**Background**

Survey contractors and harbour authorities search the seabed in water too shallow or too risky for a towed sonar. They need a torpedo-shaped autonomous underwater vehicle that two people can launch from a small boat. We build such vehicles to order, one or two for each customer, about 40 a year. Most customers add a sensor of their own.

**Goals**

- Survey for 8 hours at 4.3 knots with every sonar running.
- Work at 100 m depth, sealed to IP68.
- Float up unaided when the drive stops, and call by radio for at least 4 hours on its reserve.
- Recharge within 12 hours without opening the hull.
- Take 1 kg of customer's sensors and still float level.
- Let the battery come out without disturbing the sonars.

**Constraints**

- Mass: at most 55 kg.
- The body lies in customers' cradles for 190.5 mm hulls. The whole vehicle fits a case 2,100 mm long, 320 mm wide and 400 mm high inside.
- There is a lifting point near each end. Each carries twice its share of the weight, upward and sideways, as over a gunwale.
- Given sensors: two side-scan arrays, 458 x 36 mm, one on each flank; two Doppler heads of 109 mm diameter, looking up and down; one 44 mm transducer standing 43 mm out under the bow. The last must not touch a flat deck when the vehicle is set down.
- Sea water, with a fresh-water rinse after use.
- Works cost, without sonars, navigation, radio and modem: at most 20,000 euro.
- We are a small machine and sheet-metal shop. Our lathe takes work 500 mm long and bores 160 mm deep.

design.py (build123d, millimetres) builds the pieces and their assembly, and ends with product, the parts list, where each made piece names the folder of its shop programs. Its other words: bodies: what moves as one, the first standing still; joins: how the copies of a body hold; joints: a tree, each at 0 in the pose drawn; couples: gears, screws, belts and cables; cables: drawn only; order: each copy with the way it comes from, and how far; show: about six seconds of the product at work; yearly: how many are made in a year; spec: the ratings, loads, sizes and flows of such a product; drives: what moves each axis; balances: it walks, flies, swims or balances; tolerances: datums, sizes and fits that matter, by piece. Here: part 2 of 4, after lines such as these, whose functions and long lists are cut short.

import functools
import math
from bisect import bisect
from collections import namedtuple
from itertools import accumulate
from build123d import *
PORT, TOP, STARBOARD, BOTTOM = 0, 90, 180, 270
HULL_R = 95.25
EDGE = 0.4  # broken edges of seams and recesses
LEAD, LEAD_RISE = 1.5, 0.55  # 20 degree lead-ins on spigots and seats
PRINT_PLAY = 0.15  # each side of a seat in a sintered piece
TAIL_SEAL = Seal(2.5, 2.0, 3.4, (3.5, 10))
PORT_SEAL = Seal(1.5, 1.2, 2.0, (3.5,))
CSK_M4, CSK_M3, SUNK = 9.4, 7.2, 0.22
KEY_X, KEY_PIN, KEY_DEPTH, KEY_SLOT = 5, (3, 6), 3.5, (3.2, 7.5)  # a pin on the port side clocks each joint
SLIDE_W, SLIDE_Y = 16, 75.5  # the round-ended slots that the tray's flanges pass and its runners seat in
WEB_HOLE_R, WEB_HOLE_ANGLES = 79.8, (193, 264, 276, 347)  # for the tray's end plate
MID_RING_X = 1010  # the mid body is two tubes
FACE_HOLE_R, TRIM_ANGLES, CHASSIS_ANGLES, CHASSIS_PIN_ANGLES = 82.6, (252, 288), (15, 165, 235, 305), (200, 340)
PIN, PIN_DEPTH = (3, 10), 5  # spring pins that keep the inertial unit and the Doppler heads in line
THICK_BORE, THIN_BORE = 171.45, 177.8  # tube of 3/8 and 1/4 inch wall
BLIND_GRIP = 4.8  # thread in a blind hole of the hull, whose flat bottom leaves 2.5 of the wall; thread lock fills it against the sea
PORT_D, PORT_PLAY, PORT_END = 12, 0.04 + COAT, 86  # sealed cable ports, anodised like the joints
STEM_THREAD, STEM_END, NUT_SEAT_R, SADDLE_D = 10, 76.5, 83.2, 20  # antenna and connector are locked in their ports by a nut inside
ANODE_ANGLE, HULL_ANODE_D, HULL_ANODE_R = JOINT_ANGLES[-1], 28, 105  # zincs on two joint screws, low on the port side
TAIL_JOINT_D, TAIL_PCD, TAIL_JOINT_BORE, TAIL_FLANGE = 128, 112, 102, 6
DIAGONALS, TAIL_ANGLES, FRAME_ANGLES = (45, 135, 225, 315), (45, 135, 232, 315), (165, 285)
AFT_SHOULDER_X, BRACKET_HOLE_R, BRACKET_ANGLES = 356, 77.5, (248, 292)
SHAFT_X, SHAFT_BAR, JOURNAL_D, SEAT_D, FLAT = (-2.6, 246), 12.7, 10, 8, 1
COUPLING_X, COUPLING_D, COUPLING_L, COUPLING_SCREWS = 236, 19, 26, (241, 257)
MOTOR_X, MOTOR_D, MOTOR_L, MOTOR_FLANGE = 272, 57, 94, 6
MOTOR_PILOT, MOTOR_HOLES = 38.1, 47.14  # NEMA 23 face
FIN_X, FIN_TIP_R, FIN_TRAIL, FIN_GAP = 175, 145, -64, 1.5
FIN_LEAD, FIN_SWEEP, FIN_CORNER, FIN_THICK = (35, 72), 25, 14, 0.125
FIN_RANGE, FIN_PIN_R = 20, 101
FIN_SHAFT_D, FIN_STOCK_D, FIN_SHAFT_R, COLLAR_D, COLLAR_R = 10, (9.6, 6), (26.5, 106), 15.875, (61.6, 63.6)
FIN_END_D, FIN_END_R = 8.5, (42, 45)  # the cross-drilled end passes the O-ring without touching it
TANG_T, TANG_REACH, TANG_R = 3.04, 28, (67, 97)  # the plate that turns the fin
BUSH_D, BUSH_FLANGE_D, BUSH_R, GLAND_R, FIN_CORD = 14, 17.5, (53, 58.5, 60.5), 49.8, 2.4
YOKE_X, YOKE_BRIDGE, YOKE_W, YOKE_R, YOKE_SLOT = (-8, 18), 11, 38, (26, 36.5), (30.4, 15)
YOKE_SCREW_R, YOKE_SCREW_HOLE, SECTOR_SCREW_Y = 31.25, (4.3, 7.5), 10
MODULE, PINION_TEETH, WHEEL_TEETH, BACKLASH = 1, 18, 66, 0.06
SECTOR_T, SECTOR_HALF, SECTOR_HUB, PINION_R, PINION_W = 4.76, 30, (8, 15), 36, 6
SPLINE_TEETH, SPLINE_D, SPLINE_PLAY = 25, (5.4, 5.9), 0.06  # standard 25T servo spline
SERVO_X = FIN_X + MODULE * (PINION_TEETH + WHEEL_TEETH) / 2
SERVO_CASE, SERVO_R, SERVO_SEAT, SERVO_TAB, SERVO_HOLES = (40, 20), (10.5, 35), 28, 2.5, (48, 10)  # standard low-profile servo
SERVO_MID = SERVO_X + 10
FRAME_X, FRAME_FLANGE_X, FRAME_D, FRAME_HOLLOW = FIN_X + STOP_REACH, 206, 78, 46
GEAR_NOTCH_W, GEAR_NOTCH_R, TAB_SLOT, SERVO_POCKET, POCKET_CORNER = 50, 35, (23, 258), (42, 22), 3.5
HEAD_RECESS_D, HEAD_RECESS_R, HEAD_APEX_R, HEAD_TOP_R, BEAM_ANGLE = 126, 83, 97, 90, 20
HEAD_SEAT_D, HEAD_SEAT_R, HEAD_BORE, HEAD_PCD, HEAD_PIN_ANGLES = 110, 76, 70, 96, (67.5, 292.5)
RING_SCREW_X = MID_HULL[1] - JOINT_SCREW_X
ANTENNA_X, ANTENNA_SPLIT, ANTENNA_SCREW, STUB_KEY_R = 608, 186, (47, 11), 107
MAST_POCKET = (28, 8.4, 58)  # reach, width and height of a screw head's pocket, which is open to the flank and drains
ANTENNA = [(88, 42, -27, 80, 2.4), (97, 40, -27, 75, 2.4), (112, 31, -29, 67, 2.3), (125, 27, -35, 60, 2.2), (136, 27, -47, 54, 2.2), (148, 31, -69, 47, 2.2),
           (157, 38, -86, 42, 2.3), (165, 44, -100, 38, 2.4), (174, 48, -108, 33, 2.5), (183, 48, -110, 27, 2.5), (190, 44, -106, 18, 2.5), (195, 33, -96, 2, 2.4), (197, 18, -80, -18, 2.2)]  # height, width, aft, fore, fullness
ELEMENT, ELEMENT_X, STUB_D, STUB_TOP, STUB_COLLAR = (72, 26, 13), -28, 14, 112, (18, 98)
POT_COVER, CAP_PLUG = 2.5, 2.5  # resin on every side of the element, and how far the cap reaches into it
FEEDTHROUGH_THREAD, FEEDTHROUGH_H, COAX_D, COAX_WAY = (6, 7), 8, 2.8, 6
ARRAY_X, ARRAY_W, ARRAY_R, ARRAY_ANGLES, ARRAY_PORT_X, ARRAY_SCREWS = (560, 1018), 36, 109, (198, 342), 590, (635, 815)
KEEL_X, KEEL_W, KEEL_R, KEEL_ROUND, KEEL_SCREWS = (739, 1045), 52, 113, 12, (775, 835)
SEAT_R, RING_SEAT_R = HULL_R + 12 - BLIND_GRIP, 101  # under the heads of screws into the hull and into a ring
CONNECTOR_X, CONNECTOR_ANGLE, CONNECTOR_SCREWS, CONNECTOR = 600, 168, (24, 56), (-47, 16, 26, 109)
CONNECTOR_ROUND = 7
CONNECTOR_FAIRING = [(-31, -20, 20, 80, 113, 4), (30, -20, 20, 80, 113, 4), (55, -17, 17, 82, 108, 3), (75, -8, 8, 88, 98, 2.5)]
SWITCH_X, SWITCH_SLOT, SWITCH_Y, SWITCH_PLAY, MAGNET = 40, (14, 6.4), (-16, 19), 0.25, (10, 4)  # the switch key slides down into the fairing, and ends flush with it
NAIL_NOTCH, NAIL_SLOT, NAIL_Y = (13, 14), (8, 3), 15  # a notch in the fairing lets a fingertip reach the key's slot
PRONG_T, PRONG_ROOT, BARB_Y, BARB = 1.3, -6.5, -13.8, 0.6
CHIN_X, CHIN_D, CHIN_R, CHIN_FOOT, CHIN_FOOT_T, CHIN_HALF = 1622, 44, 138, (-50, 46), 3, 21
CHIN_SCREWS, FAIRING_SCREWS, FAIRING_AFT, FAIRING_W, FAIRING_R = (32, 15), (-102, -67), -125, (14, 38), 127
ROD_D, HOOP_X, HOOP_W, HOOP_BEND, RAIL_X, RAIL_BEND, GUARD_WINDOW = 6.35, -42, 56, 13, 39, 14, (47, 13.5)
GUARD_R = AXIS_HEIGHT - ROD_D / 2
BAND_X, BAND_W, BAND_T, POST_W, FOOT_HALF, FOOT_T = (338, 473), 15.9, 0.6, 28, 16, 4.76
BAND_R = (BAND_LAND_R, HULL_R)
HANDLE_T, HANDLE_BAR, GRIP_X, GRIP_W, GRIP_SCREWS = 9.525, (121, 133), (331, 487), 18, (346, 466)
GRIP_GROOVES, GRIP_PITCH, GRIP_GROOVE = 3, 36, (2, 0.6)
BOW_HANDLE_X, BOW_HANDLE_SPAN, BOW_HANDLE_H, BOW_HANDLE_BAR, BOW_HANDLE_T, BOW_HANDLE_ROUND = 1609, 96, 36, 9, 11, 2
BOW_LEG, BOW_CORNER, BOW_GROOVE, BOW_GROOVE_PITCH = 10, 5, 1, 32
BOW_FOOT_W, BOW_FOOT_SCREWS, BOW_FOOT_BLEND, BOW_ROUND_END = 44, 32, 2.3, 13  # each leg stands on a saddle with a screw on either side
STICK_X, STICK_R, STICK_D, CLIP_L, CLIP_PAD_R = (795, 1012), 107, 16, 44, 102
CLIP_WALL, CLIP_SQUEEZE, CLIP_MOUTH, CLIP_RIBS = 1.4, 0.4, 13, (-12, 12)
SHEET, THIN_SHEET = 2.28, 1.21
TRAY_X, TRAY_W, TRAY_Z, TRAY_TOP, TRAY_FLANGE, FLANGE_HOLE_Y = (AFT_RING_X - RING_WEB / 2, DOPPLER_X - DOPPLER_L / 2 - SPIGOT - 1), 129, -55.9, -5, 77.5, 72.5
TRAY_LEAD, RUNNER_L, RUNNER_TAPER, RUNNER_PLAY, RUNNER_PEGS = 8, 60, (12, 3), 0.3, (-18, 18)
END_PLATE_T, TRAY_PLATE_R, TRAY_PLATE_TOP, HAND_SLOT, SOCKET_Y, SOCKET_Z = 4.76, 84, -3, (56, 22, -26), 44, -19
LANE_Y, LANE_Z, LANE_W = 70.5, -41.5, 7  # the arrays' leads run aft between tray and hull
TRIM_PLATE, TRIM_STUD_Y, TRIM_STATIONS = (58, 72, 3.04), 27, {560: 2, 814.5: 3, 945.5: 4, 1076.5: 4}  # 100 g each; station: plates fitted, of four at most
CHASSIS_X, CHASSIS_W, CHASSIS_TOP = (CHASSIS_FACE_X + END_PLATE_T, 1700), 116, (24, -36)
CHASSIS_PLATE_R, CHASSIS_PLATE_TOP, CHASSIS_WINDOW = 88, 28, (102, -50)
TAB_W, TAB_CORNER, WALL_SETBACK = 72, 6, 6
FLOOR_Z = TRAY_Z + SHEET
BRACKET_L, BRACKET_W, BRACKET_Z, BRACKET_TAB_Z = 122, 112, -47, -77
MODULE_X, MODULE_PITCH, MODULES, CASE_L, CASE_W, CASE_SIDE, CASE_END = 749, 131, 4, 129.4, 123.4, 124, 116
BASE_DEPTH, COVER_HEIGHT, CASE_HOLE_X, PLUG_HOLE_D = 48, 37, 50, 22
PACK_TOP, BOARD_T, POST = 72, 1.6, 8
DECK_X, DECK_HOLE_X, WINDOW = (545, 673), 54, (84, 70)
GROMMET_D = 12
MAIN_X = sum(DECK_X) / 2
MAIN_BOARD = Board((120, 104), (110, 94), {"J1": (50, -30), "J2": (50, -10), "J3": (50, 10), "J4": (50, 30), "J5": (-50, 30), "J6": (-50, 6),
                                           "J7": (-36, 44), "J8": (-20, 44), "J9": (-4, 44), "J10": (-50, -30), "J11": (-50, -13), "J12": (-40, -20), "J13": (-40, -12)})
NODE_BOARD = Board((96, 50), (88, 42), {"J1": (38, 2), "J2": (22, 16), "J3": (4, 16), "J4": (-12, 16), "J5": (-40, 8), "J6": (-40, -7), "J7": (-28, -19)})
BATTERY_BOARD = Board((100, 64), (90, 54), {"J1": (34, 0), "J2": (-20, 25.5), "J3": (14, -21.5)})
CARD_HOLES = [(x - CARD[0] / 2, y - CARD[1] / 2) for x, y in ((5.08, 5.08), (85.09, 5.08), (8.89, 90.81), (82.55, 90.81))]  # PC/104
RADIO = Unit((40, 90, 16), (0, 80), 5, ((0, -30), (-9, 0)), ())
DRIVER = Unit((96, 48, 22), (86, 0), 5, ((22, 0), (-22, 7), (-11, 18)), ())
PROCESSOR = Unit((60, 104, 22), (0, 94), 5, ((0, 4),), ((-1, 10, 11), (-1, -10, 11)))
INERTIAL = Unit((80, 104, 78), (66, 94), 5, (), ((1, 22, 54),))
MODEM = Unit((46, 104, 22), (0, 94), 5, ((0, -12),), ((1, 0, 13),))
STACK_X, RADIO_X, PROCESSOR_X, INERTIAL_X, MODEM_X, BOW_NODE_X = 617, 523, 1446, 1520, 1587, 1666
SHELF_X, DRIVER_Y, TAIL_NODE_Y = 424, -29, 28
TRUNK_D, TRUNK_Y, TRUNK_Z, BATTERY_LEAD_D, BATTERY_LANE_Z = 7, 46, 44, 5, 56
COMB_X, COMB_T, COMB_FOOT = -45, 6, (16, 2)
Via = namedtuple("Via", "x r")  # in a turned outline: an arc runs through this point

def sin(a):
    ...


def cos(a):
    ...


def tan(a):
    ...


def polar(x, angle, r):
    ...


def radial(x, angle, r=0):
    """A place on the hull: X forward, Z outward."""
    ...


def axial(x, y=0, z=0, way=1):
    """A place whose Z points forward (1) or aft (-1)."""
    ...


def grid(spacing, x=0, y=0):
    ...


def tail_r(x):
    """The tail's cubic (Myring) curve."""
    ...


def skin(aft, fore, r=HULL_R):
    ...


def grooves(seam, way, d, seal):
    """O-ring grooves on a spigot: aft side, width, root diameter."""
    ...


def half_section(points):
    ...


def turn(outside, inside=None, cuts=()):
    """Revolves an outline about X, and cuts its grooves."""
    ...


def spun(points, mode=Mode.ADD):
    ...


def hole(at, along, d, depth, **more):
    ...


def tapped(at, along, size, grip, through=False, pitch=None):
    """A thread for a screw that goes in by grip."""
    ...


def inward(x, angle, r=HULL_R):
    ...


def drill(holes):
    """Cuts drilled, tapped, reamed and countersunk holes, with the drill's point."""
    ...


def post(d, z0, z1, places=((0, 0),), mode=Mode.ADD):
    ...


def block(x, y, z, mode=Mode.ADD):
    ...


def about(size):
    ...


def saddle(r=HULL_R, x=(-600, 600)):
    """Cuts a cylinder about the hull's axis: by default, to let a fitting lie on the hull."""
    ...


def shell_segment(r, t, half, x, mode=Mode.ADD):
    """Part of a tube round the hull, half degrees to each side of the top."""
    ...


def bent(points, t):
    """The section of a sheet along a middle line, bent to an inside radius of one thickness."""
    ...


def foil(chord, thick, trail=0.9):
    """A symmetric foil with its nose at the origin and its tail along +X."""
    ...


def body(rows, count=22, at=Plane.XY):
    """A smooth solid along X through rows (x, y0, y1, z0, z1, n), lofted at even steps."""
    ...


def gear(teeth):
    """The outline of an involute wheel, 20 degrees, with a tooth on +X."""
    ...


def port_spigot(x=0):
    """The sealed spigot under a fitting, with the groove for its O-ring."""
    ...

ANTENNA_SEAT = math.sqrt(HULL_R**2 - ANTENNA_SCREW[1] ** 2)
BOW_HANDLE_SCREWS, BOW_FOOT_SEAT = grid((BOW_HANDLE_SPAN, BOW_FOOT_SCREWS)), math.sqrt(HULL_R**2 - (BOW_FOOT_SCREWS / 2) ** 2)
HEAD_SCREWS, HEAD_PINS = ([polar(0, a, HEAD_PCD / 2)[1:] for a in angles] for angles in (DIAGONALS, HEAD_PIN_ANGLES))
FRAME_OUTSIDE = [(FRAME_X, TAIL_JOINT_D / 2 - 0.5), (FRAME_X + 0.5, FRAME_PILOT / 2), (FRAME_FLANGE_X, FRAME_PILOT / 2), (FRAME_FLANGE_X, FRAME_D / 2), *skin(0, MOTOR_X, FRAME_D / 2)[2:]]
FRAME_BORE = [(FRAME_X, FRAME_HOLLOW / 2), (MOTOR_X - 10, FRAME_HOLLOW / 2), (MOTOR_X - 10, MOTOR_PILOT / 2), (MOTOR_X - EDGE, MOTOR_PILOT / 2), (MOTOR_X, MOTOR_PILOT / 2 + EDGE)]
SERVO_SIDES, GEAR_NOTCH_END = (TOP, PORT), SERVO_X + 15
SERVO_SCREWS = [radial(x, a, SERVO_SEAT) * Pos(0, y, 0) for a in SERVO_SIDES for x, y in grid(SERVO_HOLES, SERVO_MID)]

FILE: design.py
FRAME_HOLES = [*[hole(polar(FRAME_FLANGE_X, a, TAIL_PCD / 2), (-1, 0, 0), 4.5, 8) for a in TAIL_ANGLES],
               *[hole(polar(FRAME_FLANGE_X, a, TAIL_PCD / 2), (-1, 0, 0), 4.5, 8, countersink=CSK_M4) for a in FRAME_ANGLES],
               *[tapped((MOTOR_X, y, z), (-1, 0, 0), 4, 6) for y, z in grid((MOTOR_HOLES, MOTOR_HOLES))],
               *[tapped(p.position, -Plane(p).z_dir, 3, 9, through=True) for p in SERVO_SCREWS],
               hole(*inward(COUPLING_SCREWS[0], BOTTOM, FRAME_D / 2), 8, 22)]


def make_drive_frame():
    """Carries both servos and the motor, and comes out with them as one once the coupling's aft screw is loosened."""
    with BuildPart() as part:
        turn(FRAME_OUTSIDE, FRAME_BORE)
        for side in SERVO_SIDES:
            for r, x, length, width in ((GEAR_NOTCH_R, GEAR_NOTCH_END - 30, 60, GEAR_NOTCH_W), (SERVO_SEAT, TAB_SLOT[1] - 40, 80, TAB_SLOT[0]), (SERVO_R[0] - 1, SERVO_MID, *SERVO_POCKET)):
                with BuildSketch(Plane(radial(x, side, r))):
                    RectangleRounded(length, width, POCKET_CORNER)
                extrude(amount=60, mode=Mode.SUBTRACT)
        drill(FRAME_HOLES)
    return part.part


# ======================================================================== fins
def stock_r(z):
    """The tapered end of a fin shaft."""
    return (FIN_STOCK_D[0] + (FIN_STOCK_D[1] - FIN_STOCK_D[0]) * (z - COLLAR_R[1]) / (FIN_SHAFT_R[1] - COLLAR_R[1])) / 2


def make_fin():
    """Z runs out along its shaft from the hull's axis."""
    def nose(z):
        straight = FIN_LEAD[0] - (z - FIN_LEAD[1]) * tan(FIN_SWEEP)
        centre_z = FIN_TIP_R + 1 - FIN_CORNER
        centre_x = FIN_LEAD[0] - (centre_z - FIN_LEAD[1]) * tan(FIN_SWEEP) - FIN_CORNER / cos(FIN_SWEEP)
        return straight if z <= corner_z else centre_x + math.sqrt(FIN_CORNER**2 - (z - centre_z) ** 2)

    def rib(z):
        chord = nose(z) - FIN_TRAIL
        return foil(chord, FIN_THICK * chord, 1.0).moved(Pos(nose(z), 0, z) * Rot(0, 0, 180))

    corner_z = FIN_TIP_R + 1 - FIN_CORNER * (1 - sin(FIN_SWEEP))
    stations = (FIN_X + FIN_TRAIL - 5, FIN_X, FIN_X + 60)
    hull = [(x - FIN_X, tail_r(x) + FIN_GAP) for x in stations]
    with BuildPart() as part:
        add(Solid.make_loft([rib(40), rib(corner_z)]))
        add(Solid.make_loft([rib(corner_z + (FIN_TIP_R - corner_z) * f) for f in (0, 0.35, 0.65, 0.87, 1)]))
        revolve(half_section([hull[0], Via(*hull[1]), hull[2], (hull[2][0], 0), (hull[0][0], 0)]), Axis.X, mode=Mode.SUBTRACT)
        post(FIN_STOCK_D[0] + 3, COLLAR_R[1], COLLAR_R[1] + 6)
        post(COLLAR_D + 1.5, 50, COLLAR_R[1], mode=Mode.SUBTRACT)
        spun([(0, 60), *[(stock_r(z) + PRINT_PLAY, z) for z in (60, FIN_SHAFT_R[1] + 1)], (0, FIN_SHAFT_R[1] + 1)], Mode.SUBTRACT)
        block((-TANG_REACH - 0.5, 0), about(TANG_T + 2 * PRINT_PLAY), (50, TANG_R[1] + 0.5), Mode.SUBTRACT)
        block((-7, 0), about(TANG_T + 3), (50, TANG_R[1] + 1), Mode.SUBTRACT)  # room for the welds
        drill(FIN_HOLES)
    return part.part


FIN_HOLES = [hole((0, -6, FIN_PIN_R), (0, 1, 0), 3, 13)]
FIN_SHAFT_OUTSIDE = [(FIN_SHAFT_R[0], FIN_END_D / 2 - LEAD_RISE), (FIN_SHAFT_R[0] + LEAD, FIN_END_D / 2 - 0.01), (FIN_END_R[0], FIN_END_D / 2 - 0.01), (FIN_END_R[1], FIN_SHAFT_D / 2 - 0.01),
                     (COLLAR_R[0], FIN_SHAFT_D / 2 - 0.01), (COLLAR_R[0], COLLAR_D / 2), (COLLAR_R[1], COLLAR_D / 2),
                     (COLLAR_R[1], FIN_STOCK_D[0] / 2), *skin(0, FIN_SHAFT_R[1], stock_r(FIN_SHAFT_R[1] - EDGE))[2:]]
FIN_SHAFT_HOLES = [tapped((YOKE_SCREW_R, 0, -FIN_END_D / 2), (0, 0, 1), 4, FIN_END_D, through=True), hole((FIN_PIN_R, -stock_r(FIN_PIN_R), 0), (0, 1, 0), 3, 8)]


def make_fin_shaft():
    with BuildPart() as part:
        turn(FIN_SHAFT_OUTSIDE)
        drill(FIN_SHAFT_HOLES)
    return part.part


def tang_outline():
    with BuildSketch() as sketch:
        Polygon(*[(-stock_r(z), z) for z in TANG_R], *[(-TANG_REACH, z) for z in TANG_R[::-1]], align=None)
        fillet(vertices().group_by(Axis.X)[0], 3)
    return sketch.sketch


def make_fin_tang():
    with BuildPart() as part:
        extrude(tang_outline(), TANG_T, dir=(0, 0, 1))
    return part.part


BUSH_BORE, BUSH_SEAT_D = FIN_SHAFT_D + 0.2, BUSH_D + 0.09  # pressed into its anodised seat, the bore closes to about 10.08
BUSH_OUTSIDE = [(BUSH_R[0], BUSH_D / 2 - 0.3), (BUSH_R[0] + 0.8, BUSH_SEAT_D / 2), (BUSH_R[1], BUSH_SEAT_D / 2), (BUSH_R[1], BUSH_FLANGE_D / 2), (BUSH_R[2], BUSH_FLANGE_D / 2)]
BUSH_INSIDE = [(BUSH_R[0], BUSH_BORE / 2), (BUSH_R[2] - EDGE, BUSH_BORE / 2), (BUSH_R[2], BUSH_BORE / 2 + EDGE)]


def make_fin_bush():
    with BuildPart() as part:
        turn(BUSH_OUTSIDE, BUSH_INSIDE)
    return part.part


YOKE_HOLES = [hole((0, 0, YOKE_R[1]), (0, 0, -1), FIN_END_D - 0.2, 2 * YOKE_R[1] + 2, ream=FIN_END_D, countersink=FIN_END_D + 0.8),
              *[tapped((0, y, s * YOKE_R[1]), (0, 0, -s), 3, 5.5) for y in about(2 * SECTOR_SCREW_Y) for s in (1, -1)]]


def make_yoke():
    """Joins two fin shafts along Z, and bows round the propeller shaft."""
    with BuildPart() as part:
        block(YOKE_X, about(YOKE_W), about(2 * YOKE_R[1]))
        block((YOKE_X[0], YOKE_BRIDGE), about(YOKE_W), about(2 * YOKE_R[0]), Mode.SUBTRACT)
        with BuildSketch(Plane.YZ):
            RectangleRounded(*YOKE_SLOT, POCKET_CORNER)
        extrude(amount=YOKE_X[1], mode=Mode.SUBTRACT)
        with Locations(*[axial(YOKE_X[1], 0, z) for z in about(2 * YOKE_SCREW_R)]):
            CounterBoreHole(YOKE_SCREW_HOLE[0] / 2, YOKE_SCREW_HOLE[1] / 2, YOKE_X[1] + YOKE_X[0])
        drill(YOKE_HOLES)
    return part.part


SECTOR_HOLES = [hole((0, 0, SECTOR_T), (0, 0, -1), FIN_END_D - 0.2, 7, ream=FIN_END_D, countersink=FIN_END_D + 0.8),
                *[hole((0, y, SECTOR_T), (0, 0, -1), 3.2, 6, countersink=CSK_M3) for y in about(2 * SECTOR_SCREW_Y)]]


def sector_blank():
    root, tip = MODULE * (WHEEL_TEETH / 2 - 1.25), MODULE * (WHEEL_TEETH / 2 + 1)
    side = [(-SECTOR_HUB[0], SECTOR_HUB[1]), (root * cos(SECTOR_HALF), root * sin(SECTOR_HALF)), (tip * cos(SECTOR_HALF), tip * sin(SECTOR_HALF))]
    return half_section([*side, Via(tip, 0), *[(x, -y) for x, y in side[::-1]]])


def make_sector():
    with BuildPart() as part:
        extrude(sector_blank(), SECTOR_T, dir=(0, 0, 1))
        extrude(gear(WHEEL_TEETH), SECTOR_T, dir=(0, 0, 1), mode=Mode.INTERSECT)
        drill(SECTOR_HOLES)
    return part.part


def spline(play=0):
    return [polar(0, k * 180 / SPLINE_TEETH, (SPLINE_D[k % 2] + play) / 2)[1:] for k in range(2 * SPLINE_TEETH)]


def make_pinion():
    with BuildPart() as part:
        extrude(gear(PINION_TEETH), PINION_W, dir=(0, 0, 1))
        with BuildSketch():
            Polygon(*spline(SPLINE_PLAY), align=None)
        extrude(amount=PINION_W, mode=Mode.SUBTRACT)
    return part.part


# ======================================================================== fittings: X forward, Z outward from the hull's axis
@functools.cache
def antenna_skin():
    return body([(z, -w / 2, w / 2, aft, fore, n) for z, w, aft, fore, n in ANTENNA], 24, Plane((0, 0, 0), (0, 0, 1), (1, 0, 0)))


def element_pocket(grow, z0, z1, mode):
    with BuildSketch(Plane.XY.offset(z0)) as sketch:
        with Locations((ELEMENT_X, 0)):
            RectangleRounded(ELEMENT[0] + 2 * grow, ELEMENT[1] + 2 * grow, 5 + grow)
    extrude(sketch.sketch, z1 - z0, mode=mode)


ELEMENT_Z = ANTENNA_SPLIT - CAP_PLUG - POT_COVER - ELEMENT[2]
MAST_HOLES = [hole((0, -17, STUB_KEY_R), (0, 1, 0), PIN[0], 12)]  # a pin reaches into the stub's groove


def cap_plug(mode):
    element_pocket(POT_COVER - 2 * PRINT_PLAY, ANTENNA_SPLIT - CAP_PLUG, ANTENNA_SPLIT, mode)


def potting_room(mode):
    element_pocket(POT_COVER, ELEMENT_Z - POT_COVER, ANTENNA_SPLIT, mode)
    post(COAX_WAY, STUB_TOP, ELEMENT_Z, mode=mode)
    post(STUB_D + 0.2, STUB_TOP, STUB_TOP + FEEDTHROUGH_H + 1, mode=mode)


def make_antenna_mast():
    screws, (reach, width, height) = [(ANTENNA_SCREW[0], y) for y in about(2 * ANTENNA_SCREW[1])], MAST_POCKET
    with BuildPart() as part:
        add(antenna_skin())
        block(about(300), about(80), (ANTENNA_SPLIT, 210), Mode.SUBTRACT)
        saddle()
        potting_room(Mode.SUBTRACT)
        post(STUB_D + 0.2, 80, STUB_TOP, mode=Mode.SUBTRACT)
        post(STUB_COLLAR[0] + 0.3, 80, STUB_COLLAR[1] + 0.1, mode=Mode.SUBTRACT)
        post(4.5, 80, 110, screws, Mode.SUBTRACT)
        with BuildSketch(Plane.XY.offset(ANTENNA_SEAT + 12 - BLIND_GRIP)):
            with Locations(*[(x, y + math.copysign(reach - width, y) / 2) for x, y in screws]):
                SlotOverall(reach, width, rotation=90)
        extrude(amount=height, mode=Mode.SUBTRACT)
        drill(MAST_HOLES)
    return part.part


def make_antenna_cap():
    with BuildPart() as part:
        add(antenna_skin())
        block(about(300), about(80), (80, ANTENNA_SPLIT), Mode.SUBTRACT)
        cap_plug(Mode.ADD)
    return part.part


STUB_OUTSIDE = [(STEM_END, STEM_THREAD / 2 - 0.7), (STEM_END + 0.7, STEM_THREAD / 2), (PORT_END, STEM_THREAD / 2), (PORT_END, PORT_D / 2 - 0.5), (PORT_END + 1.2, (PORT_D - PORT_PLAY) / 2), (HULL_R, (PORT_D - PORT_PLAY) / 2),
                (HULL_R, STUB_COLLAR[0] / 2), (STUB_COLLAR[1], STUB_COLLAR[0] / 2), (STUB_COLLAR[1], STUB_D / 2), *skin(0, STUB_TOP, STUB_D / 2)[2:]]
STUB_GROOVES, STUB_BORE = [(PORT_END - 2, 2, STEM_THREAD - 1.4), *grooves(HULL_R, -1, PORT_D, PORT_SEAL), (STUB_KEY_R - 1.7, 3.4, STUB_D - 3)], 4
STUB_THREAD = tapped((STUB_TOP, 0, 0), (-1, 0, 0), *FEEDTHROUGH_THREAD)


def make_antenna_stub():
    """The pressure boundary under the antenna: a nut holds it in the hull, and the coaxial feedthrough closes its bore."""
    with BuildPart() as part:
        turn(STUB_OUTSIDE, [(STEM_END, STUB_BORE / 2), (STUB_TOP, STUB_BORE / 2)], STUB_GROOVES)
        drill([STUB_THREAD])
    return part.part


def make_saddle_washer():
    """Gives a penetrator's nut a flat seat in the hull's bore, and keeps the two metals apart."""
    with BuildPart() as part:
        post(SADDLE_D, NUT_SEAT_R, THICK_BORE / 2 + 1)
        Cylinder(THICK_BORE / 2, 2 * SADDLE_D, rotation=(0, 90, 0), mode=Mode.INTERSECT)
        post(STEM_THREAD + 0.5, STEM_END, HULL_R, mode=Mode.SUBTRACT)
    return part.part


def screw_seats(places, seat_r, d=8):
    post(4.5, 80, seat_r, places, Mode.SUBTRACT)
    post(d, seat_r, 150, places, Mode.SUBTRACT)


KEEL_MID, KEEL_L = sum(KEEL_X) / 2, KEEL_X[1] - KEEL_X[0]
KEEL_SEATS = [*[(x - KEEL_MID, SEAT_R) for x in KEEL_SCREWS], (RING_SCREW_X - KEEL_MID, RING_SEAT_R)]


def make_keel_bar():
    """A skid of the hull's own alloy; the ballast lies dry, under the tray."""
    with BuildPart() as part:
        with BuildSketch(Plane.XY.offset(88)):
            SlotOverall(KEEL_L, KEEL_W)
        extrude(amount=KEEL_R - 88)
        fillet(part.edges().group_by(Axis.Z)[-1], KEEL_ROUND)
        saddle()
        for x, seat in KEEL_SEATS:
            screw_seats([(x, 0)], seat)
    return part.part


def barbs(grow=0):
    """The two barbs of the switch key, seen from outside: 30 degrees in, 45 degrees out."""
    side, high = SWITCH_SLOT[0] / 2 - SWITCH_PLAY, SWITCH_PLAY + BARB + grow
    with BuildSketch() as sketch:
        for s in (1, -1):
            Polygon(*[(s * x, y) for x, y in ((side, BARB_Y - high / tan(30)), (side + high, BARB_Y), (side, BARB_Y + high))[::s]], align=None)
    return sketch.sketch


def connector_body(grow, aft, mode):
    with BuildSketch(Plane.YZ.offset(aft)) as sketch:
        with Locations((0, CONNECTOR[3])):
            RectangleRounded(CONNECTOR[2] + 2 * grow, 30, CONNECTOR_ROUND, align=(Align.CENTER, Align.MAX))
    extrude(sketch.sketch, CONNECTOR[1] + grow - aft, mode=mode)


def make_connector_fairing():
    with BuildPart() as part:
        add(body(CONNECTOR_FAIRING, 12))
        saddle()
        connector_body(0.3, CONNECTOR[0], Mode.SUBTRACT)
        block([SWITCH_X + x for x in about(SWITCH_SLOT[0])], (SWITCH_Y[0], SWITCH_Y[1] + 5), (80, HULL_R + SWITCH_SLOT[1]), Mode.SUBTRACT)
        with BuildSketch(Plane.XY.offset(HULL_R)):
            with Locations((SWITCH_X, SWITCH_Y[1] - 1)):
                RectangleRounded(*NAIL_NOTCH, 3)
        extrude(amount=20, mode=Mode.SUBTRACT)
        extrude(Pos(SWITCH_X, 0, 80) * barbs(0.1), HULL_R + SWITCH_SLOT[1] - 80, dir=(0, 0, 1), mode=Mode.SUBTRACT)
        screw_seats([(x, 0) for x in CONNECTOR_SCREWS], SEAT_R)
    return part.part


SWITCH_H, MAGNET_TOP = SWITCH_SLOT[1] - SWITCH_PLAY, MAGNET[1] + 0.3


def make_switch_key():
    """Holds the magnet over one end of the reed switch. It carries no lanyard, and is drawn by its slot with about 30 N."""
    half = SWITCH_SLOT[0] / 2 - SWITCH_PLAY
    with BuildPart() as part:
        with BuildSketch():
            with Locations((0, sum(SWITCH_Y) / 2)):
                RectangleRounded(2 * half, SWITCH_Y[1] - SWITCH_Y[0] - 2 * SWITCH_PLAY, 0.3)
            add(barbs())
            with Locations((0, PRONG_ROOT - 10)):
                RectangleRounded(2 * (half - PRONG_T), 20, 1, mode=Mode.SUBTRACT)
            with Locations((0, NAIL_Y)):
                SlotOverall(*NAIL_SLOT, mode=Mode.SUBTRACT)
        extrude(amount=SWITCH_H)
        post(MAGNET[0] + 0.2, 0, MAGNET_TOP, mode=Mode.SUBTRACT)
    return part.part


PLATE_R = HULL_R + CHIN_FOOT_T
GUARD_SEAT = PLATE_R + SHEET


def make_chin_fairing():
    with BuildPart() as part:
        with BuildSketch(Plane.XY.offset(88)):
            Polygon((FAIRING_AFT, -FAIRING_W[0] / 2), (-70, -FAIRING_W[1] / 2), (-14, -FAIRING_W[1] / 2), (-14, FAIRING_W[1] / 2), (-70, FAIRING_W[1] / 2), (FAIRING_AFT, FAIRING_W[0] / 2), align=None)
            fillet(vertices().group_by(Axis.X)[1], 120)
            fillet(vertices().group_by(Axis.X)[0], 6)
        extrude(amount=60)
        slope = (CHIN_R - FAIRING_R) / (-CHIN_D / 2 - FAIRING_AFT)
        split(bisect_by=Plane((FAIRING_AFT, 0, FAIRING_R - 1), z_dir=(slope, 0, -1)))
        fillet([e for e in part.faces().sort_by(Axis.Z)[-1].edges() if e.center().X < -15], 4)
        post(CHIN_D + 1, 80, 150, mode=Mode.SUBTRACT)
        saddle()
        saddle(GUARD_SEAT + 0.3, (CHIN_FOOT[0] - 0.5, 0))
        screw_seats([(x, 0) for x in FAIRING_SCREWS], SEAT_R)
    return part.part


GUARD_HOLES = [hole(*inward(x, TOP + a, GUARD_SEAT), 4.5, 4) for x, a in grid([2 * v for v in CHIN_SCREWS])]


def make_guard_plate():
    with BuildPart() as part:
        shell_segment(PLATE_R, SHEET, CHIN_HALF, CHIN_FOOT)
        shell_segment(PLATE_R - 1, SHEET + 2, GUARD_WINDOW[1], about(GUARD_WINDOW[0]), Mode.SUBTRACT)
        drill(GUARD_HOLES)
    return part.part


def bent_rod(points, radius):
    with BuildPart() as part:
        with BuildLine() as path:
            FilletPolyline(*points, radius=radius)
        with BuildSketch(Plane(points[0], z_dir=Vector(points[1]) - Vector(points[0]))):
            Circle(ROD_D / 2)
        sweep(path=path.line)
    return part.part


HOOP_FOOT = math.sqrt(GUARD_SEAT**2 - (HOOP_W / 2 - ROD_D / 2) ** 2)


def make_guard_hoop():
    return bent_rod([(0, -HOOP_W / 2, HOOP_FOOT), (0, -HOOP_W / 2, GUARD_R), (0, HOOP_W / 2, GUARD_R), (0, HOOP_W / 2, HOOP_FOOT)], HOOP_BEND)


def make_guard_rail():
    return bent_rod([(HOOP_X + ROD_D / 2, 0, GUARD_R), (RAIL_X, 0, GUARD_R), (RAIL_X, 0, GUARD_SEAT)], RAIL_BEND)


HANDLE_X = sum(BAND_X) / 2
HANDLE_HOLES = [tapped((x - HANDLE_X, sum(HANDLE_BAR) / 2, HANDLE_T), (0, 0, -1), 3, HANDLE_T, through=True) for x in GRIP_SCREWS]


def handle_outline():
    half = (BAND_X[1] - BAND_X[0]) / 2
    with BuildSketch() as sketch:
        with Locations((0, sum(HANDLE_BAR) / 2)):
            Rectangle(2 * half + POST_W, HANDLE_BAR[1] - HANDLE_BAR[0])
        for x, r in zip((-half, half), BAND_R):
            with Locations((x, r + FOOT_T)):
                Rectangle(POST_W, HANDLE_BAR[0] - r - FOOT_T, align=(Align.CENTER, Align.MIN))
                Rectangle(BAND_W + 1.3, 2, align=(Align.CENTER, Align.MIN), mode=Mode.SUBTRACT)
        fillet([v for v in sketch.vertices() if v.Y > HANDLE_BAR[0] - 1], 3)
    return sketch.sketch


def make_aft_handle():
    with BuildPart() as part:
        extrude(handle_outline(), HANDLE_T)
        drill(HANDLE_HOLES)
    return part.part


def handle_foot(r):
    with BuildPart() as part:
        shell_segment(r, FOOT_T, FOOT_HALF, about(POST_W))
        drill([hole((0, 0, r + FOOT_T), (0, 0, -1), KEY_PIN[0], FOOT_T + 1)])
    return part.part


def make_rear_foot():
    return handle_foot(BAND_R[0])


def make_front_foot():
    return handle_foot(BAND_R[1])


def make_handle_grip():
    middle = sum(HANDLE_BAR) / 2
    with BuildPart() as part:
        block([x - HANDLE_X for x in GRIP_X], about(GRIP_W), (HANDLE_BAR[0] - 1, HANDLE_BAR[1] + 2))
        fillet(part.edges().filter_by(Axis.X), 3)
        with BuildSketch(Plane.YZ) as groove:
            with Locations((0, middle + 0.5)):
                Rectangle(2 * GRIP_W, 2 * GRIP_W)
                RectangleRounded(GRIP_W - 2 * GRIP_GROOVE[1], HANDLE_BAR[1] - HANDLE_BAR[0] + 3 - 2 * GRIP_GROOVE[1], 3 - GRIP_GROOVE[1], mode=Mode.SUBTRACT)
        for k in range(GRIP_GROOVES):
            extrude(Pos((k - (GRIP_GROOVES - 1) / 2) * GRIP_PITCH, 0, 0) * groove.sketch, GRIP_GROOVE[0] / 2, both=True, mode=Mode.SUBTRACT)
        block(about(200), about(HANDLE_T + 0.2), (100, HANDLE_BAR[1] + 0.1), Mode.SUBTRACT)
        with Locations(*[Pos(x - HANDLE_X, -GRIP_W / 2, middle) * Rot(90, 0, 0) for x in GRIP_SCREWS]):
            CounterSinkHole(1.7, CSK_M3 / 2, GRIP_W / 2, 90)
    return part.part


BOW_FOOT_Y = (-3, BOW_FOOT_SEAT + 12 - BLIND_GRIP - HULL_R)

def bow_handle_outline(bottom=BOW_FOOT_Y[0]):
    with BuildSketch() as sketch:
        with Locations((0, bottom)):
            Rectangle(BOW_HANDLE_SPAN + BOW_LEG, BOW_HANDLE_H - bottom, align=(Align.CENTER, Align.MIN))
            Rectangle(BOW_HANDLE_SPAN - BOW_LEG, BOW_HANDLE_H - BOW_HANDLE_BAR - bottom, align=(Align.CENTER, Align.MIN), mode=Mode.SUBTRACT)
        fillet(sketch.vertices().group_by(Axis.Y)[1], BOW_CORNER)
        with Locations(*grid((BOW_GROOVE_PITCH, 0), 0, BOW_HANDLE_H - BOW_GROOVE + BOW_CORNER)):
            Circle(BOW_CORNER, mode=Mode.SUBTRACT)
        fillet([v for v in sketch.vertices() if v.Y > BOW_HANDLE_H - 0.01], 2.5)
    return sketch.sketch


def make_bow_handle():
    """Y runs up from the hull's top."""
    t, r = BOW_HANDLE_T / 2, BOW_HANDLE_ROUND
    with BuildPart() as foot:
        block(about(BOW_LEG), BOW_FOOT_Y, about(BOW_FOOT_W))
        fillet(foot.edges().filter_by(Axis.X).group_by(Axis.Y)[-1], r)
        block(about(BOW_LEG), (BOW_FOOT_Y[1], BOW_ROUND_END), about(BOW_HANDLE_T))
        fillet([e for e in foot.edges().filter_by(Axis.X) if abs(e.center().Y - BOW_FOOT_Y[1]) + abs(abs(e.center().Z) - t) < 0.01], BOW_FOOT_BLEND)
        with BuildPart(mode=Mode.PRIVATE) as run_out:
            spun([(0, t - r), (r, t - r), Via(2 * r - r * cos(45), t - r + r * sin(45)), (2 * r, t), (0, t)])
        add([Pos(x, BOW_ROUND_END, 0) * Rot(a, 0, 0) * run_out.part for x in about(BOW_LEG + 2 * r) for a in (0, 180)], mode=Mode.SUBTRACT)
        with Locations((0, -HULL_R, 0)):
            Cylinder(HULL_R, 2 * BOW_LEG, rotation=(0, 90, 0), mode=Mode.SUBTRACT)
        drill([hole((0, BOW_FOOT_Y[1], z), (0, -1, 0), 4.5, 10) for z in about(BOW_FOOT_SCREWS)])
    with BuildPart() as part:
        extrude(bow_handle_outline(BOW_ROUND_END), t, both=True)
        fillet([e for e in part.edges() if abs(e.center().Z) > 1 and e.center().Y > BOW_ROUND_END + 1], r)
        with Locations(*grid((BOW_HANDLE_SPAN, 0))):
            add(foot.part)
    return part.part


def make_stick_clip():
    """A thin pad with three pairs of springy straps, between which the light stick is pushed down onto two ribs."""
    gap = STICK_D - CLIP_SQUEEZE
    top = STICK_R + gap / 2 + CLIP_WALL
    with BuildPart() as part:
        with BuildSketch(Plane.XZ):
            for side in (-1, 1):
                Polygon(*[(side * x, z) for x, z in ((CLIP_L / 2, 93), (CLIP_L / 2, 99), (6.5, top + 1), (1, top + 1), (CLIP_L / 2 - 11, CLIP_PAD_R), (0, CLIP_PAD_R), (0, 93))[::side]], align=None)
            with Locations((0, (93 + top + 1) / 2)):
                Rectangle(3, top + 1 - 93)
        extrude(amount=STICK_D, both=True)
        with BuildSketch(Plane.YZ):
            with Locations((0, top - 20)):
                SlotOverall(40, gap + 2 * CLIP_WALL, rotation=90)
                SlotOverall(40 - 2 * CLIP_WALL, gap, rotation=90, mode=Mode.SUBTRACT)
            with Locations((0, HULL_R)):
                Rectangle(gap + 2 * CLIP_WALL, 2 * CLIP_WALL - 0.4)
            with Locations((0, STICK_R)):
                Rectangle(CLIP_MOUTH, STICK_D, align=(Align.CENTER, Align.MIN), mode=Mode.SUBTRACT)
        extrude(amount=CLIP_L, both=True, mode=Mode.INTERSECT)
        for x in CLIP_RIBS:
            block((x - CLIP_WALL / 2, x + CLIP_WALL / 2), about(STICK_D / 2), (HULL_R, STICK_R - STICK_D / 2))
        saddle()
    return part.part


# ======================================================================== chassis and battery: Y and Z as in the hull
def tab_outline(width, bottom):
    """The flange that is screwed to a hull section, seen along X."""
    w = width / 2
    return [(-w, 0), (-w, bottom + TAB_CORNER), (TAB_CORNER - w, bottom), (w - TAB_CORNER, bottom), (w, bottom + TAB_CORNER), (w, 0)]


def add_tab(floor_z, bottom, holes):
    """Bent down from the floor's end at x = 0; the floor runs toward +X."""
    middle = floor_z + SHEET / 2
    with BuildPart() as tab:
        extrude(Plane.XZ * bent([(WALL_SETBACK + 1, middle), (SHEET / 2, middle), (SHEET / 2, bottom)], SHEET), TAB_W / 2, both=True)
        extrude(Plane.YZ * half_section(tab_outline(TAB_W, bottom)), 20, both=True, mode=Mode.INTERSECT)
        with Locations(*[axial(0, y, z) for y, z in holes]):
            Cylinder(2.25, 10, mode=Mode.SUBTRACT)
    add(tab.part)


def post_holes(places, z):
    """For M3 clinch nuts and standoffs."""
    return [hole((x, y, z), (0, 0, -1), 4.2, SHEET + 1) for x, y in places]


def windows(places, size, z):
    with BuildSketch(Plane.XY.offset(z - 1)) as sketch:
        with Locations(*places):
            RectangleRounded(*size, min(size) / 4)
    extrude(sketch.sketch, SHEET + 2, mode=Mode.SUBTRACT)


MODULE_PLACES = [MODULE_X + k * MODULE_PITCH for k in range(MODULES)]
TRAY_SCREWS = [(s * CASE_HOLE_X, s * FLANGE_HOLE_Y) for s in (-1, 1)]
COVER_SCREWS = [(-x, y) for x, y in TRAY_SCREWS]
DECK_SCREWS = grid((2 * DECK_HOLE_X, 2 * FLANGE_HOLE_Y))
TRAY_L, CHASSIS_L = TRAY_X[1] - TRAY_X[0], CHASSIS_X[1] - CHASSIS_X[0]
on_tray = lambda places, x0=0: [(x0 + x - TRAY_X[0], y) for x, y in places]
on_chassis = lambda places: [(x - CHASSIS_X[0], y) for x, y in places]
TRAY_WINDOWS = on_tray([(x, 0) for x in MODULE_PLACES])
FLANGE_NUTS = [*[(x0 + x, y) for x0 in MODULE_PLACES for x, y in TRAY_SCREWS], *[(MAIN_X + x, y) for x, y in DECK_SCREWS]]
STACK_SCREWS = [(STACK_X + x, y) for x, y in CARD_HOLES]
FLOOR_NUTS = STACK_SCREWS + grid(RADIO.holes, RADIO_X)
TRIM_STUDS = [p for x in TRIM_STATIONS for p in grid((0, 2 * TRIM_STUD_Y), x)]
TRAY_HOLES = [*post_holes(on_tray(FLANGE_NUTS), TRAY_TOP), *post_holes(on_tray(FLOOR_NUTS), FLOOR_Z),
              *post_holes(on_tray([(x, y) for x in RUNNER_PEGS for y in about(2 * FLANGE_HOLE_Y)], MID_RING_X), TRAY_TOP),
              *[hole((*p, FLOOR_Z), (0, 0, -1), 4, SHEET + 1) for p in on_tray(TRIM_STUDS)],
              *[hole((*p, TRAY_TOP), (0, 0, -1), 6.8, SHEET + 1) for x in MODULE_PLACES for p in on_tray(COVER_SCREWS, x)]]


def make_battery_tray():
    """Slides out aft with the batteries and the electronics, once the tail is off, the hull's leads are unplugged and the end plate's four screws are out."""
    y, low, high = (TRAY_W - SHEET) / 2, TRAY_Z + SHEET / 2, TRAY_TOP - SHEET / 2
    with BuildPart() as part:
        extrude(Plane.YZ * bent([(-TRAY_FLANGE, high), (-y, high), (-y, low), (y, low), (y, high), (TRAY_FLANGE, high)], SHEET), TRAY_L, dir=(1, 0, 0))
        chamfer(part.edges().filter_by(Axis.Z).group_by(Axis.X)[-1].filter_by(lambda edge: abs(edge.center().Y) > TRAY_FLANGE - 0.1), TRAY_LEAD)
        windows(TRAY_WINDOWS, WINDOW, TRAY_Z)
        drill(TRAY_HOLES)
    return part.part


def across(places, d):
    """Holes through an end plate, which lies with the hull's Y and Z on its X and Y."""
    return [hole((y, z, END_PLATE_T), (0, 0, -1), d, END_PLATE_T + 1) for y, z in places]


TRAY_PLATE_SCREWS, SOCKET_PLACES = [polar(0, a, WEB_HOLE_R)[1:] for a in WEB_HOLE_ANGLES], grid((2 * SOCKET_Y, 0), 0, SOCKET_Z)
TRAY_PLATE_HOLES = [*across(TRAY_PLATE_SCREWS, 4.5), *[tapped((y, z, END_PLATE_T), (0, 0, -1), 10, END_PLATE_T, through=True) for y, z in SOCKET_PLACES]]


def tray_plate_outline():
    with BuildSketch() as sketch:
        Circle(TRAY_PLATE_R)
        split(bisect_by=Plane.XZ.offset(-TRAY_PLATE_TOP))
        for side in (-1, 1):
            with Locations((side * (LANE_Y + 10), LANE_Z)):
                SlotCenterToCenter(20, LANE_W, mode=Mode.SUBTRACT)
        with Locations((0, HAND_SLOT[2])):
            SlotOverall(*HAND_SLOT[:2], mode=Mode.SUBTRACT)
    return sketch.sketch


def make_tray_plate():
    """Welded across the tray's aft end, it takes the batteries' weight fore and aft into the first ring's web."""
    with BuildPart() as part:
        extrude(tray_plate_outline(), END_PLATE_T, dir=(0, 0, 1))
        drill(TRAY_PLATE_HOLES)
    return part.part


RUNNER_R = SLIDE_W / 2 - RUNNER_PLAY
RUNNER_Z = TRAY_TOP - RUNNER_PLAY + 0.02


def make_tray_runner():
    """Pegged under a flange. Its tapered nose lifts the tray into the middle ring's slot, where it is held up, down and sideways."""
    end, (taper, drop), under = RUNNER_L / 2, RUNNER_TAPER, TRAY_TOP - SHEET - RUNNER_Z
    with BuildPart() as part:
        turn([(-end, RUNNER_R - drop), (taper - end, RUNNER_R), (end - taper, RUNNER_R), (end, RUNNER_R - drop)])
        block(about(RUNNER_L), (-SLIDE_W, TRAY_FLANGE + 0.6 - SLIDE_Y), (under, SLIDE_W), Mode.SUBTRACT)
        post(4.1, under, under + SHEET - 0.3, [(x, FLANGE_HOLE_Y - SLIDE_Y) for x in RUNNER_PEGS])
    return part.part


BOW_NODE_POSTS = grid(NODE_BOARD.holes[::-1], BOW_NODE_X)
BOW_UNITS = [(PROCESSOR, PROCESSOR_X), (INERTIAL, INERTIAL_X), (MODEM, MODEM_X)]
CHASSIS_NUTS = [p for box, x in BOW_UNITS for p in grid(box.holes, x)]
INERTIAL_PINS = grid((0, INERTIAL.holes[1]))
CHASSIS_HOLES = [*post_holes(on_chassis(CHASSIS_NUTS + BOW_NODE_POSTS), FLOOR_Z), *[hole((INERTIAL_X - CHASSIS_X[0], y, FLOOR_Z), (0, 0, -1), PIN[0], SHEET + 1) for _, y in INERTIAL_PINS]]


def make_bow_chassis():
    """A deep channel that stands out from the Doppler housing and touches nothing else, so that the inertial unit moves with the heads."""
    y, low = (CHASSIS_W - SHEET) / 2, TRAY_Z + SHEET / 2
    with BuildPart() as part:
        extrude(Plane.YZ * bent([(-y, CHASSIS_TOP[0]), (-y, low), (y, low), (y, CHASSIS_TOP[0])], SHEET), CHASSIS_L, dir=(1, 0, 0))
        split(bisect_by=Plane((0, 0, CHASSIS_TOP[0]), z_dir=(CHASSIS_TOP[1] - CHASSIS_TOP[0], 0, -CHASSIS_L)))
        post(GROMMET_D, TRAY_Z, FLOOR_Z, on_chassis([(CHIN_X, 0)]), Mode.SUBTRACT)
        drill(CHASSIS_HOLES)
    return part.part


CHASSIS_SCREWS, CHASSIS_PINS = ([polar(0, a, FACE_HOLE_R)[1:] for a in angles] for angles in (CHASSIS_ANGLES, CHASSIS_PIN_ANGLES))
CHASSIS_PLATE_HOLES = across(CHASSIS_SCREWS, 4.5) + across(CHASSIS_PINS, PIN[0])


def chassis_plate_outline():
    with BuildSketch() as sketch:
        Circle(CHASSIS_PLATE_R)
        split(bisect_by=Plane.XZ.offset(-CHASSIS_PLATE_TOP))
        with Locations((0, CHASSIS_WINDOW[1])):
            RectangleRounded(CHASSIS_WINDOW[0], 2 * CHASSIS_PLATE_R, 8, align=(Align.CENTER, Align.MIN), mode=Mode.SUBTRACT)
    return sketch.sketch


def make_chassis_plate():
    """Welded across the chassis' aft end; screwed and pinned to the Doppler housing."""
    with BuildPart() as part:
        extrude(chassis_plate_outline(), END_PLATE_T, dir=(0, 0, 1))
        drill(CHASSIS_PLATE_HOLES)
    return part.part


BRACKET_SCREWS, SHELF_Z = [polar(0, a, BRACKET_HOLE_R)[1:] for a in BRACKET_ANGLES], BRACKET_Z + SHEET
BRACKET_NUTS = grid(DRIVER.holes, SHELF_X, DRIVER_Y)
BRACKET_HOLES = post_holes([(x - AFT_SHOULDER_X, y) for x, y in BRACKET_NUTS + grid(NODE_BOARD.holes, SHELF_X, TAIL_NODE_Y)], SHELF_Z)


def make_driver_bracket():
    with BuildPart() as part:
        block((WALL_SETBACK, BRACKET_L), about(BRACKET_W), (BRACKET_Z, SHELF_Z))
        add_tab(BRACKET_Z, BRACKET_TAB_Z, BRACKET_SCREWS)
        drill(BRACKET_HOLES)
    return part.part


DECK_HOLES = post_holes(grid(MAIN_BOARD.holes), SHEET)


def deck_outline():
    with BuildSketch() as sketch:
        RectangleRounded(DECK_X[1] - DECK_X[0], 2 * TRAY_FLANGE, 4)
        RectangleRounded(*WINDOW, 12, mode=Mode.SUBTRACT)
        with Locations(*DECK_SCREWS):
            Circle(1.8, mode=Mode.SUBTRACT)
    return sketch.sketch


def make_electronics_deck():
    with BuildPart() as part:
        extrude(deck_outline(), SHEET)
        drill(DECK_HOLES)
    return part.part


def case_half(depth):
    """A tub with two flanges, whose floor lies on z = 0 and whose flanges' undersides lie at depth."""
    t = THIN_SHEET
    y, x = (CASE_W - t) / 2, (CASE_L - t) / 2
    extrude(Plane.YZ * bent([(-TRAY_FLANGE, depth + t / 2), (-y, depth + t / 2), (-y, t / 2), (y, t / 2), (y, depth + t / 2), (TRAY_FLANGE, depth + t / 2)], t), CASE_SIDE / 2, both=True)
    extrude(Plane.XZ * bent([(-x, depth + t - 0.3), (-x, t / 2), (x, t / 2), (x, depth + t - 0.3)], t), CASE_END / 2, both=True)


BASE_HOLES = post_holes(COVER_SCREWS, BASE_DEPTH + THIN_SHEET)


def make_battery_base():
    with BuildPart() as part:
        case_half(BASE_DEPTH)
        post(3.6, BASE_DEPTH - 1, BASE_DEPTH + 2, TRAY_SCREWS, Mode.SUBTRACT)
        drill(BASE_HOLES)
    return part.part


def make_battery_cover():
    with BuildPart() as part:
        case_half(COVER_HEIGHT)
        post(3.6, COVER_HEIGHT - 1, COVER_HEIGHT + 2, TRAY_SCREWS + COVER_SCREWS, Mode.SUBTRACT)
        post(PLUG_HOLE_D, -1, 2, [BATTERY_BOARD.plugs["J1"]], Mode.SUBTRACT)
    return part.part


COVER_TOP = TRAY_TOP + 2 * THIN_SHEET + COVER_HEIGHT
COMB_SEATS = [(MAIN_BOARD.plugs[f"J{k + 1}"][1], BATTERY_LANE_Z, BATTERY_LEAD_D) for k in range(MODULES)]


def make_cable_comb():
    """The leads are pushed into it from above, through mouths that squeeze their jackets."""
    left, right = COMB_SEATS[0][0] - 6, COMB_SEATS[-1][0] + 6
    with BuildPart() as part:
        with BuildSketch(Plane.YZ):
            for y, z, d in COMB_SEATS:
                with Locations((y, z + d / 2 + 1.5)):
                    Rectangle(d + 7, z + d / 2 + 1.5 - COVER_TOP, align=(Align.CENTER, Align.MAX))
                with Locations((y, z)):
                    Circle(d / 2 + 0.3, mode=Mode.SUBTRACT)
                    Rectangle(0.85 * d, d, align=(Align.CENTER, Align.MIN), mode=Mode.SUBTRACT)
        extrude(amount=COMB_T / 2, both=True)
        block(about(COMB_FOOT[0]), (left, right), (COVER_TOP, COVER_TOP + COMB_FOOT[1]))
    return part.part


def bare_board(board, pegs=()):
    with BuildPart() as part:
        with BuildSketch():
            RectangleRounded(*board.size, 2)
            with Locations(*grid(board.holes)):
                Circle(1.6, mode=Mode.SUBTRACT)
        extrude(amount=BOARD_T)
        for peg in pegs:
            post(3, 0, BOARD_T, [peg], Mode.SUBTRACT)
    return part.part


def make_main_board():
    return bare_board(MAIN_BOARD)


def make_node_board():
    return bare_board(NODE_BOARD)


def make_battery_controller():
    x, y = BATTERY_BOARD.plugs["J3"]
    return bare_board(BATTERY_BOARD, [(x, y - 5.82)])  # the peg of a Micro-Fit 3.0 header


# ======================================================================== bought units
def make_motor():
    with BuildPart() as part:
        with BuildSketch():
            RectangleRounded(MOTOR_D, MOTOR_D, 4)
        extrude(amount=MOTOR_FLANGE)
        post(MOTOR_D - 0.5, 0, MOTOR_L)
        post(MOTOR_PILOT - 0.05, -1.6, 0)
        post(4.8, 0, MOTOR_FLANGE, grid((MOTOR_HOLES, MOTOR_HOLES)), Mode.SUBTRACT)
        post(SEAT_D + 0.04, -2, MOTOR_L - 6, mode=Mode.SUBTRACT)
        post(30.6, 13.9, 74.1, mode=Mode.SUBTRACT)
    return part.part


def make_motor_rotor():
    with BuildPart() as part:
        post(SEAT_D - 0.02, -20, MOTOR_L - 8)
        post(30, 14, 74)
        block((SEAT_D / 2 - FLAT, 6), about(12), (-21, -6), Mode.SUBTRACT)
    return part.part


def make_coupling():
    with BuildPart() as part:
        turn(skin(0, COUPLING_L, COUPLING_D / 2), [(0, SEAT_D / 2), (COUPLING_L, SEAT_D / 2)], [(x, 0.6, 15) for x in (10, 11.8, 13.6, 15.4)])
        post(4, -COUPLING_D, 0, [(x - COUPLING_X, 0) for x in COUPLING_SCREWS], Mode.SUBTRACT)
    return part.part


def make_servo():
    """Its output stands on Z; heights count from the hull's axis."""
    mid = SERVO_MID - SERVO_X
    with BuildPart() as part:
        for length, z0, z1 in ((SERVO_CASE[0], *SERVO_R), (SERVO_HOLES[0] + 6, SERVO_SEAT, SERVO_SEAT + SERVO_TAB)):
            with BuildSketch(Plane.XY.offset(z0)):
                with Locations((mid, 0)):
                    RectangleRounded(length, SERVO_CASE[1], 2.5)
            extrude(amount=z1 - z0)
        post(3.4, SERVO_SEAT, SERVO_R[1], grid(SERVO_HOLES, mid), Mode.SUBTRACT)
        post(8.04, 22, SERVO_R[1], mode=Mode.SUBTRACT)
        post(14.2, 23.95, 28.05, mode=Mode.SUBTRACT)
    return part.part


def make_servo_output():
    with BuildPart() as part:
        post(8, 22.2, PINION_R)
        post(14, 24, 28)
        with BuildSketch(Plane.XY.offset(PINION_R)):
            Polygon(*spline(), align=None)
        extrude(amount=PINION_W - 0.3)
        post(3, PINION_R - 3, PINION_R + PINION_W, mode=Mode.SUBTRACT)
    return part.part


HEAD_SEAL_D, HEAD_SCREW_R, HEAD_BACK_R = 76, HEAD_SEAT_R + 5, 58


def make_doppler_head():
    with BuildPart() as part:
        post(HEAD_SEAT_D - 1, HEAD_SEAT_R, HEAD_TOP_R)
        for angle in (0, 90, 180, 270):
            face = Plane(Rot(0, 0, angle) * Pos(0, 0, HEAD_APEX_R) * Rot(0, BEAM_ANGLE, 0))
            split(bisect_by=face, keep=Keep.BOTTOM)
            with Locations(face.location * Pos(38, 0, 0)):
                Cylinder(16, 1, mode=Mode.SUBTRACT)
        post(HEAD_BORE - 0.2, HEAD_BACK_R, HEAD_SEAT_R)
        screw_seats(HEAD_SCREWS, HEAD_SCREW_R, 7.8)
        post(4.5, HEAD_SEAT_R, 81, HEAD_SCREWS, Mode.SUBTRACT)
        post(PIN[0], HEAD_SEAT_R, HEAD_SEAT_R + PIN[1] - PIN_DEPTH + 0.5, HEAD_PINS, Mode.SUBTRACT)
        add(make_washer(HEAD_SEAL_D, HEAD_SEAL_D + 2 * TAIL_SEAL.width, TAIL_SEAL.depth).moved(Pos(0, 0, HEAD_SEAT_R)), mode=Mode.SUBTRACT)
    return part.part


ARRAY_MID = sum(ARRAY_X) / 2


def make_array():
    with BuildPart() as part:
        with BuildSketch(Plane.XY.offset(90)):
            SlotOverall(ARRAY_X[1] - ARRAY_X[0], ARRAY_W)
        extrude(amount=ARRAY_R - 90)
        fillet(part.edges().group_by(Axis.Z)[-1], 7)
        block([620 - ARRAY_MID + x for x in about(1.5)], about(ARRAY_W + 2), (ARRAY_R - 5, ARRAY_R), Mode.SUBTRACT)
        saddle()
        port_spigot(ARRAY_PORT_X - ARRAY_MID)
        screw_seats([(x - ARRAY_MID, 0) for x in ARRAY_SCREWS], SEAT_R)
        screw_seats([(RING_SCREW_X - ARRAY_MID, 0)], RING_SEAT_R)
    return part.part


def make_chin_transducer():
    with BuildPart() as part:
        post(CHIN_D, 90, CHIN_R)
        fillet(part.edges().group_by(Axis.Z)[-1], 8)
        saddle()
        shell_segment(HULL_R, CHIN_FOOT_T, CHIN_HALF, CHIN_FOOT)
        port_spigot()
        drill([{**h, "depth": 7} for h in GUARD_HOLES])
    return part.part


def make_wet_connector():
    """A low-profile bulkhead connector with its dummy plug, which points aft, and a threaded stem for the nut inside the hull."""
    with BuildPart() as part:
        connector_body(0, CONNECTOR[0], Mode.ADD)
        fillet(part.faces().sort_by(Axis.X)[0].edges(), 3)
        block((-23, -22), about(30), (CONNECTOR[3] - 2, 120), Mode.SUBTRACT)
        saddle()
        port_spigot()
        post(STEM_THREAD, STEM_END, PORT_END)
    return part.part


def make_hull_anode():
    with BuildPart() as part:
        post(HULL_ANODE_D, 90, HULL_ANODE_R)
        fillet(part.edges().group_by(Axis.Z)[-1], 5)
        saddle()
        screw_seats([(0, 0)], RING_SEAT_R)
    return part.part


def hexagon(across_flats, z0, z1):
    with BuildSketch(Plane.XY.offset(z0)) as sketch:
        RegularPolygon(across_flats / 2, 6, major_radius=False)
    extrude(sketch.sketch, z1 - z0)


def make_feedthrough():
    d, length = FEEDTHROUGH_THREAD
    with BuildPart() as part:
        post(d, STUB_TOP - length, STUB_TOP)
        hexagon(10, STUB_TOP, STUB_TOP + FEEDTHROUGH_H / 2)
        post(4, STUB_TOP, STUB_TOP + FEEDTHROUGH_H)
    return part.part


def make_antenna_potting():
    """Seals the coaxial lead and the whole element, whatever the nylon lets through. It is poured to the brim under vacuum,
    and the cap is pressed into it wet, so that no air is left for the sea to press on."""
    with BuildPart() as part:
        potting_room(Mode.ADD)
        element_pocket(0, ELEMENT_Z, ELEMENT_Z + ELEMENT[2], Mode.SUBTRACT)
        cap_plug(Mode.SUBTRACT)
        post(COAX_D, STUB_TOP, ELEMENT_Z, mode=Mode.SUBTRACT)
        add(make_feedthrough(), mode=Mode.SUBTRACT)
    return part.part


def make_antenna_element():
    with BuildPart() as part:
        element_pocket(0, 0, ELEMENT[2], Mode.ADD)
    return part.part


def make_light_stick():
    r = STICK_D / 2
    with BuildPart() as part:
        turn([(-86, 1.5), (-72, r - 1.5), (-40, r), (46, r), (52, r + 1), (72, r + 1), (75, r - 2)])
    return part.part


def band(r):
    """A worm-drive band round the hull, over the handle's foot."""
    def loop(inner, outer):
        leave = FOOT_HALF + math.degrees(math.acos(r / (r + FOOT_T)))
        spot = lambda radius, a: polar(0, TOP + a, radius)[1:]
        return Plane.YZ * half_section([spot(outer, -FOOT_HALF), Via(*spot(outer, 0)), spot(outer, FOOT_HALF), spot(inner, leave), Via(*spot(inner, 180)), spot(inner, -leave)])

    with BuildPart() as part:
        extrude(loop(r + BAND_T, r + FOOT_T + BAND_T), BAND_W / 2, both=True)
        with Locations(radial(0, TOP + 10, r + FOOT_T + 5.3)):
            Box(BAND_W + 1, 20, 10)
            with Locations(Pos(0, -13, 0) * Rot(90, 0, 0)):
                Cylinder(4, 6)
        extrude(loop(r, r + FOOT_T), BAND_W, both=True, mode=Mode.SUBTRACT)
    return part.part


def make_rear_band():
    return band(BAND_R[0])


def make_front_band():
    return band(BAND_R[1])
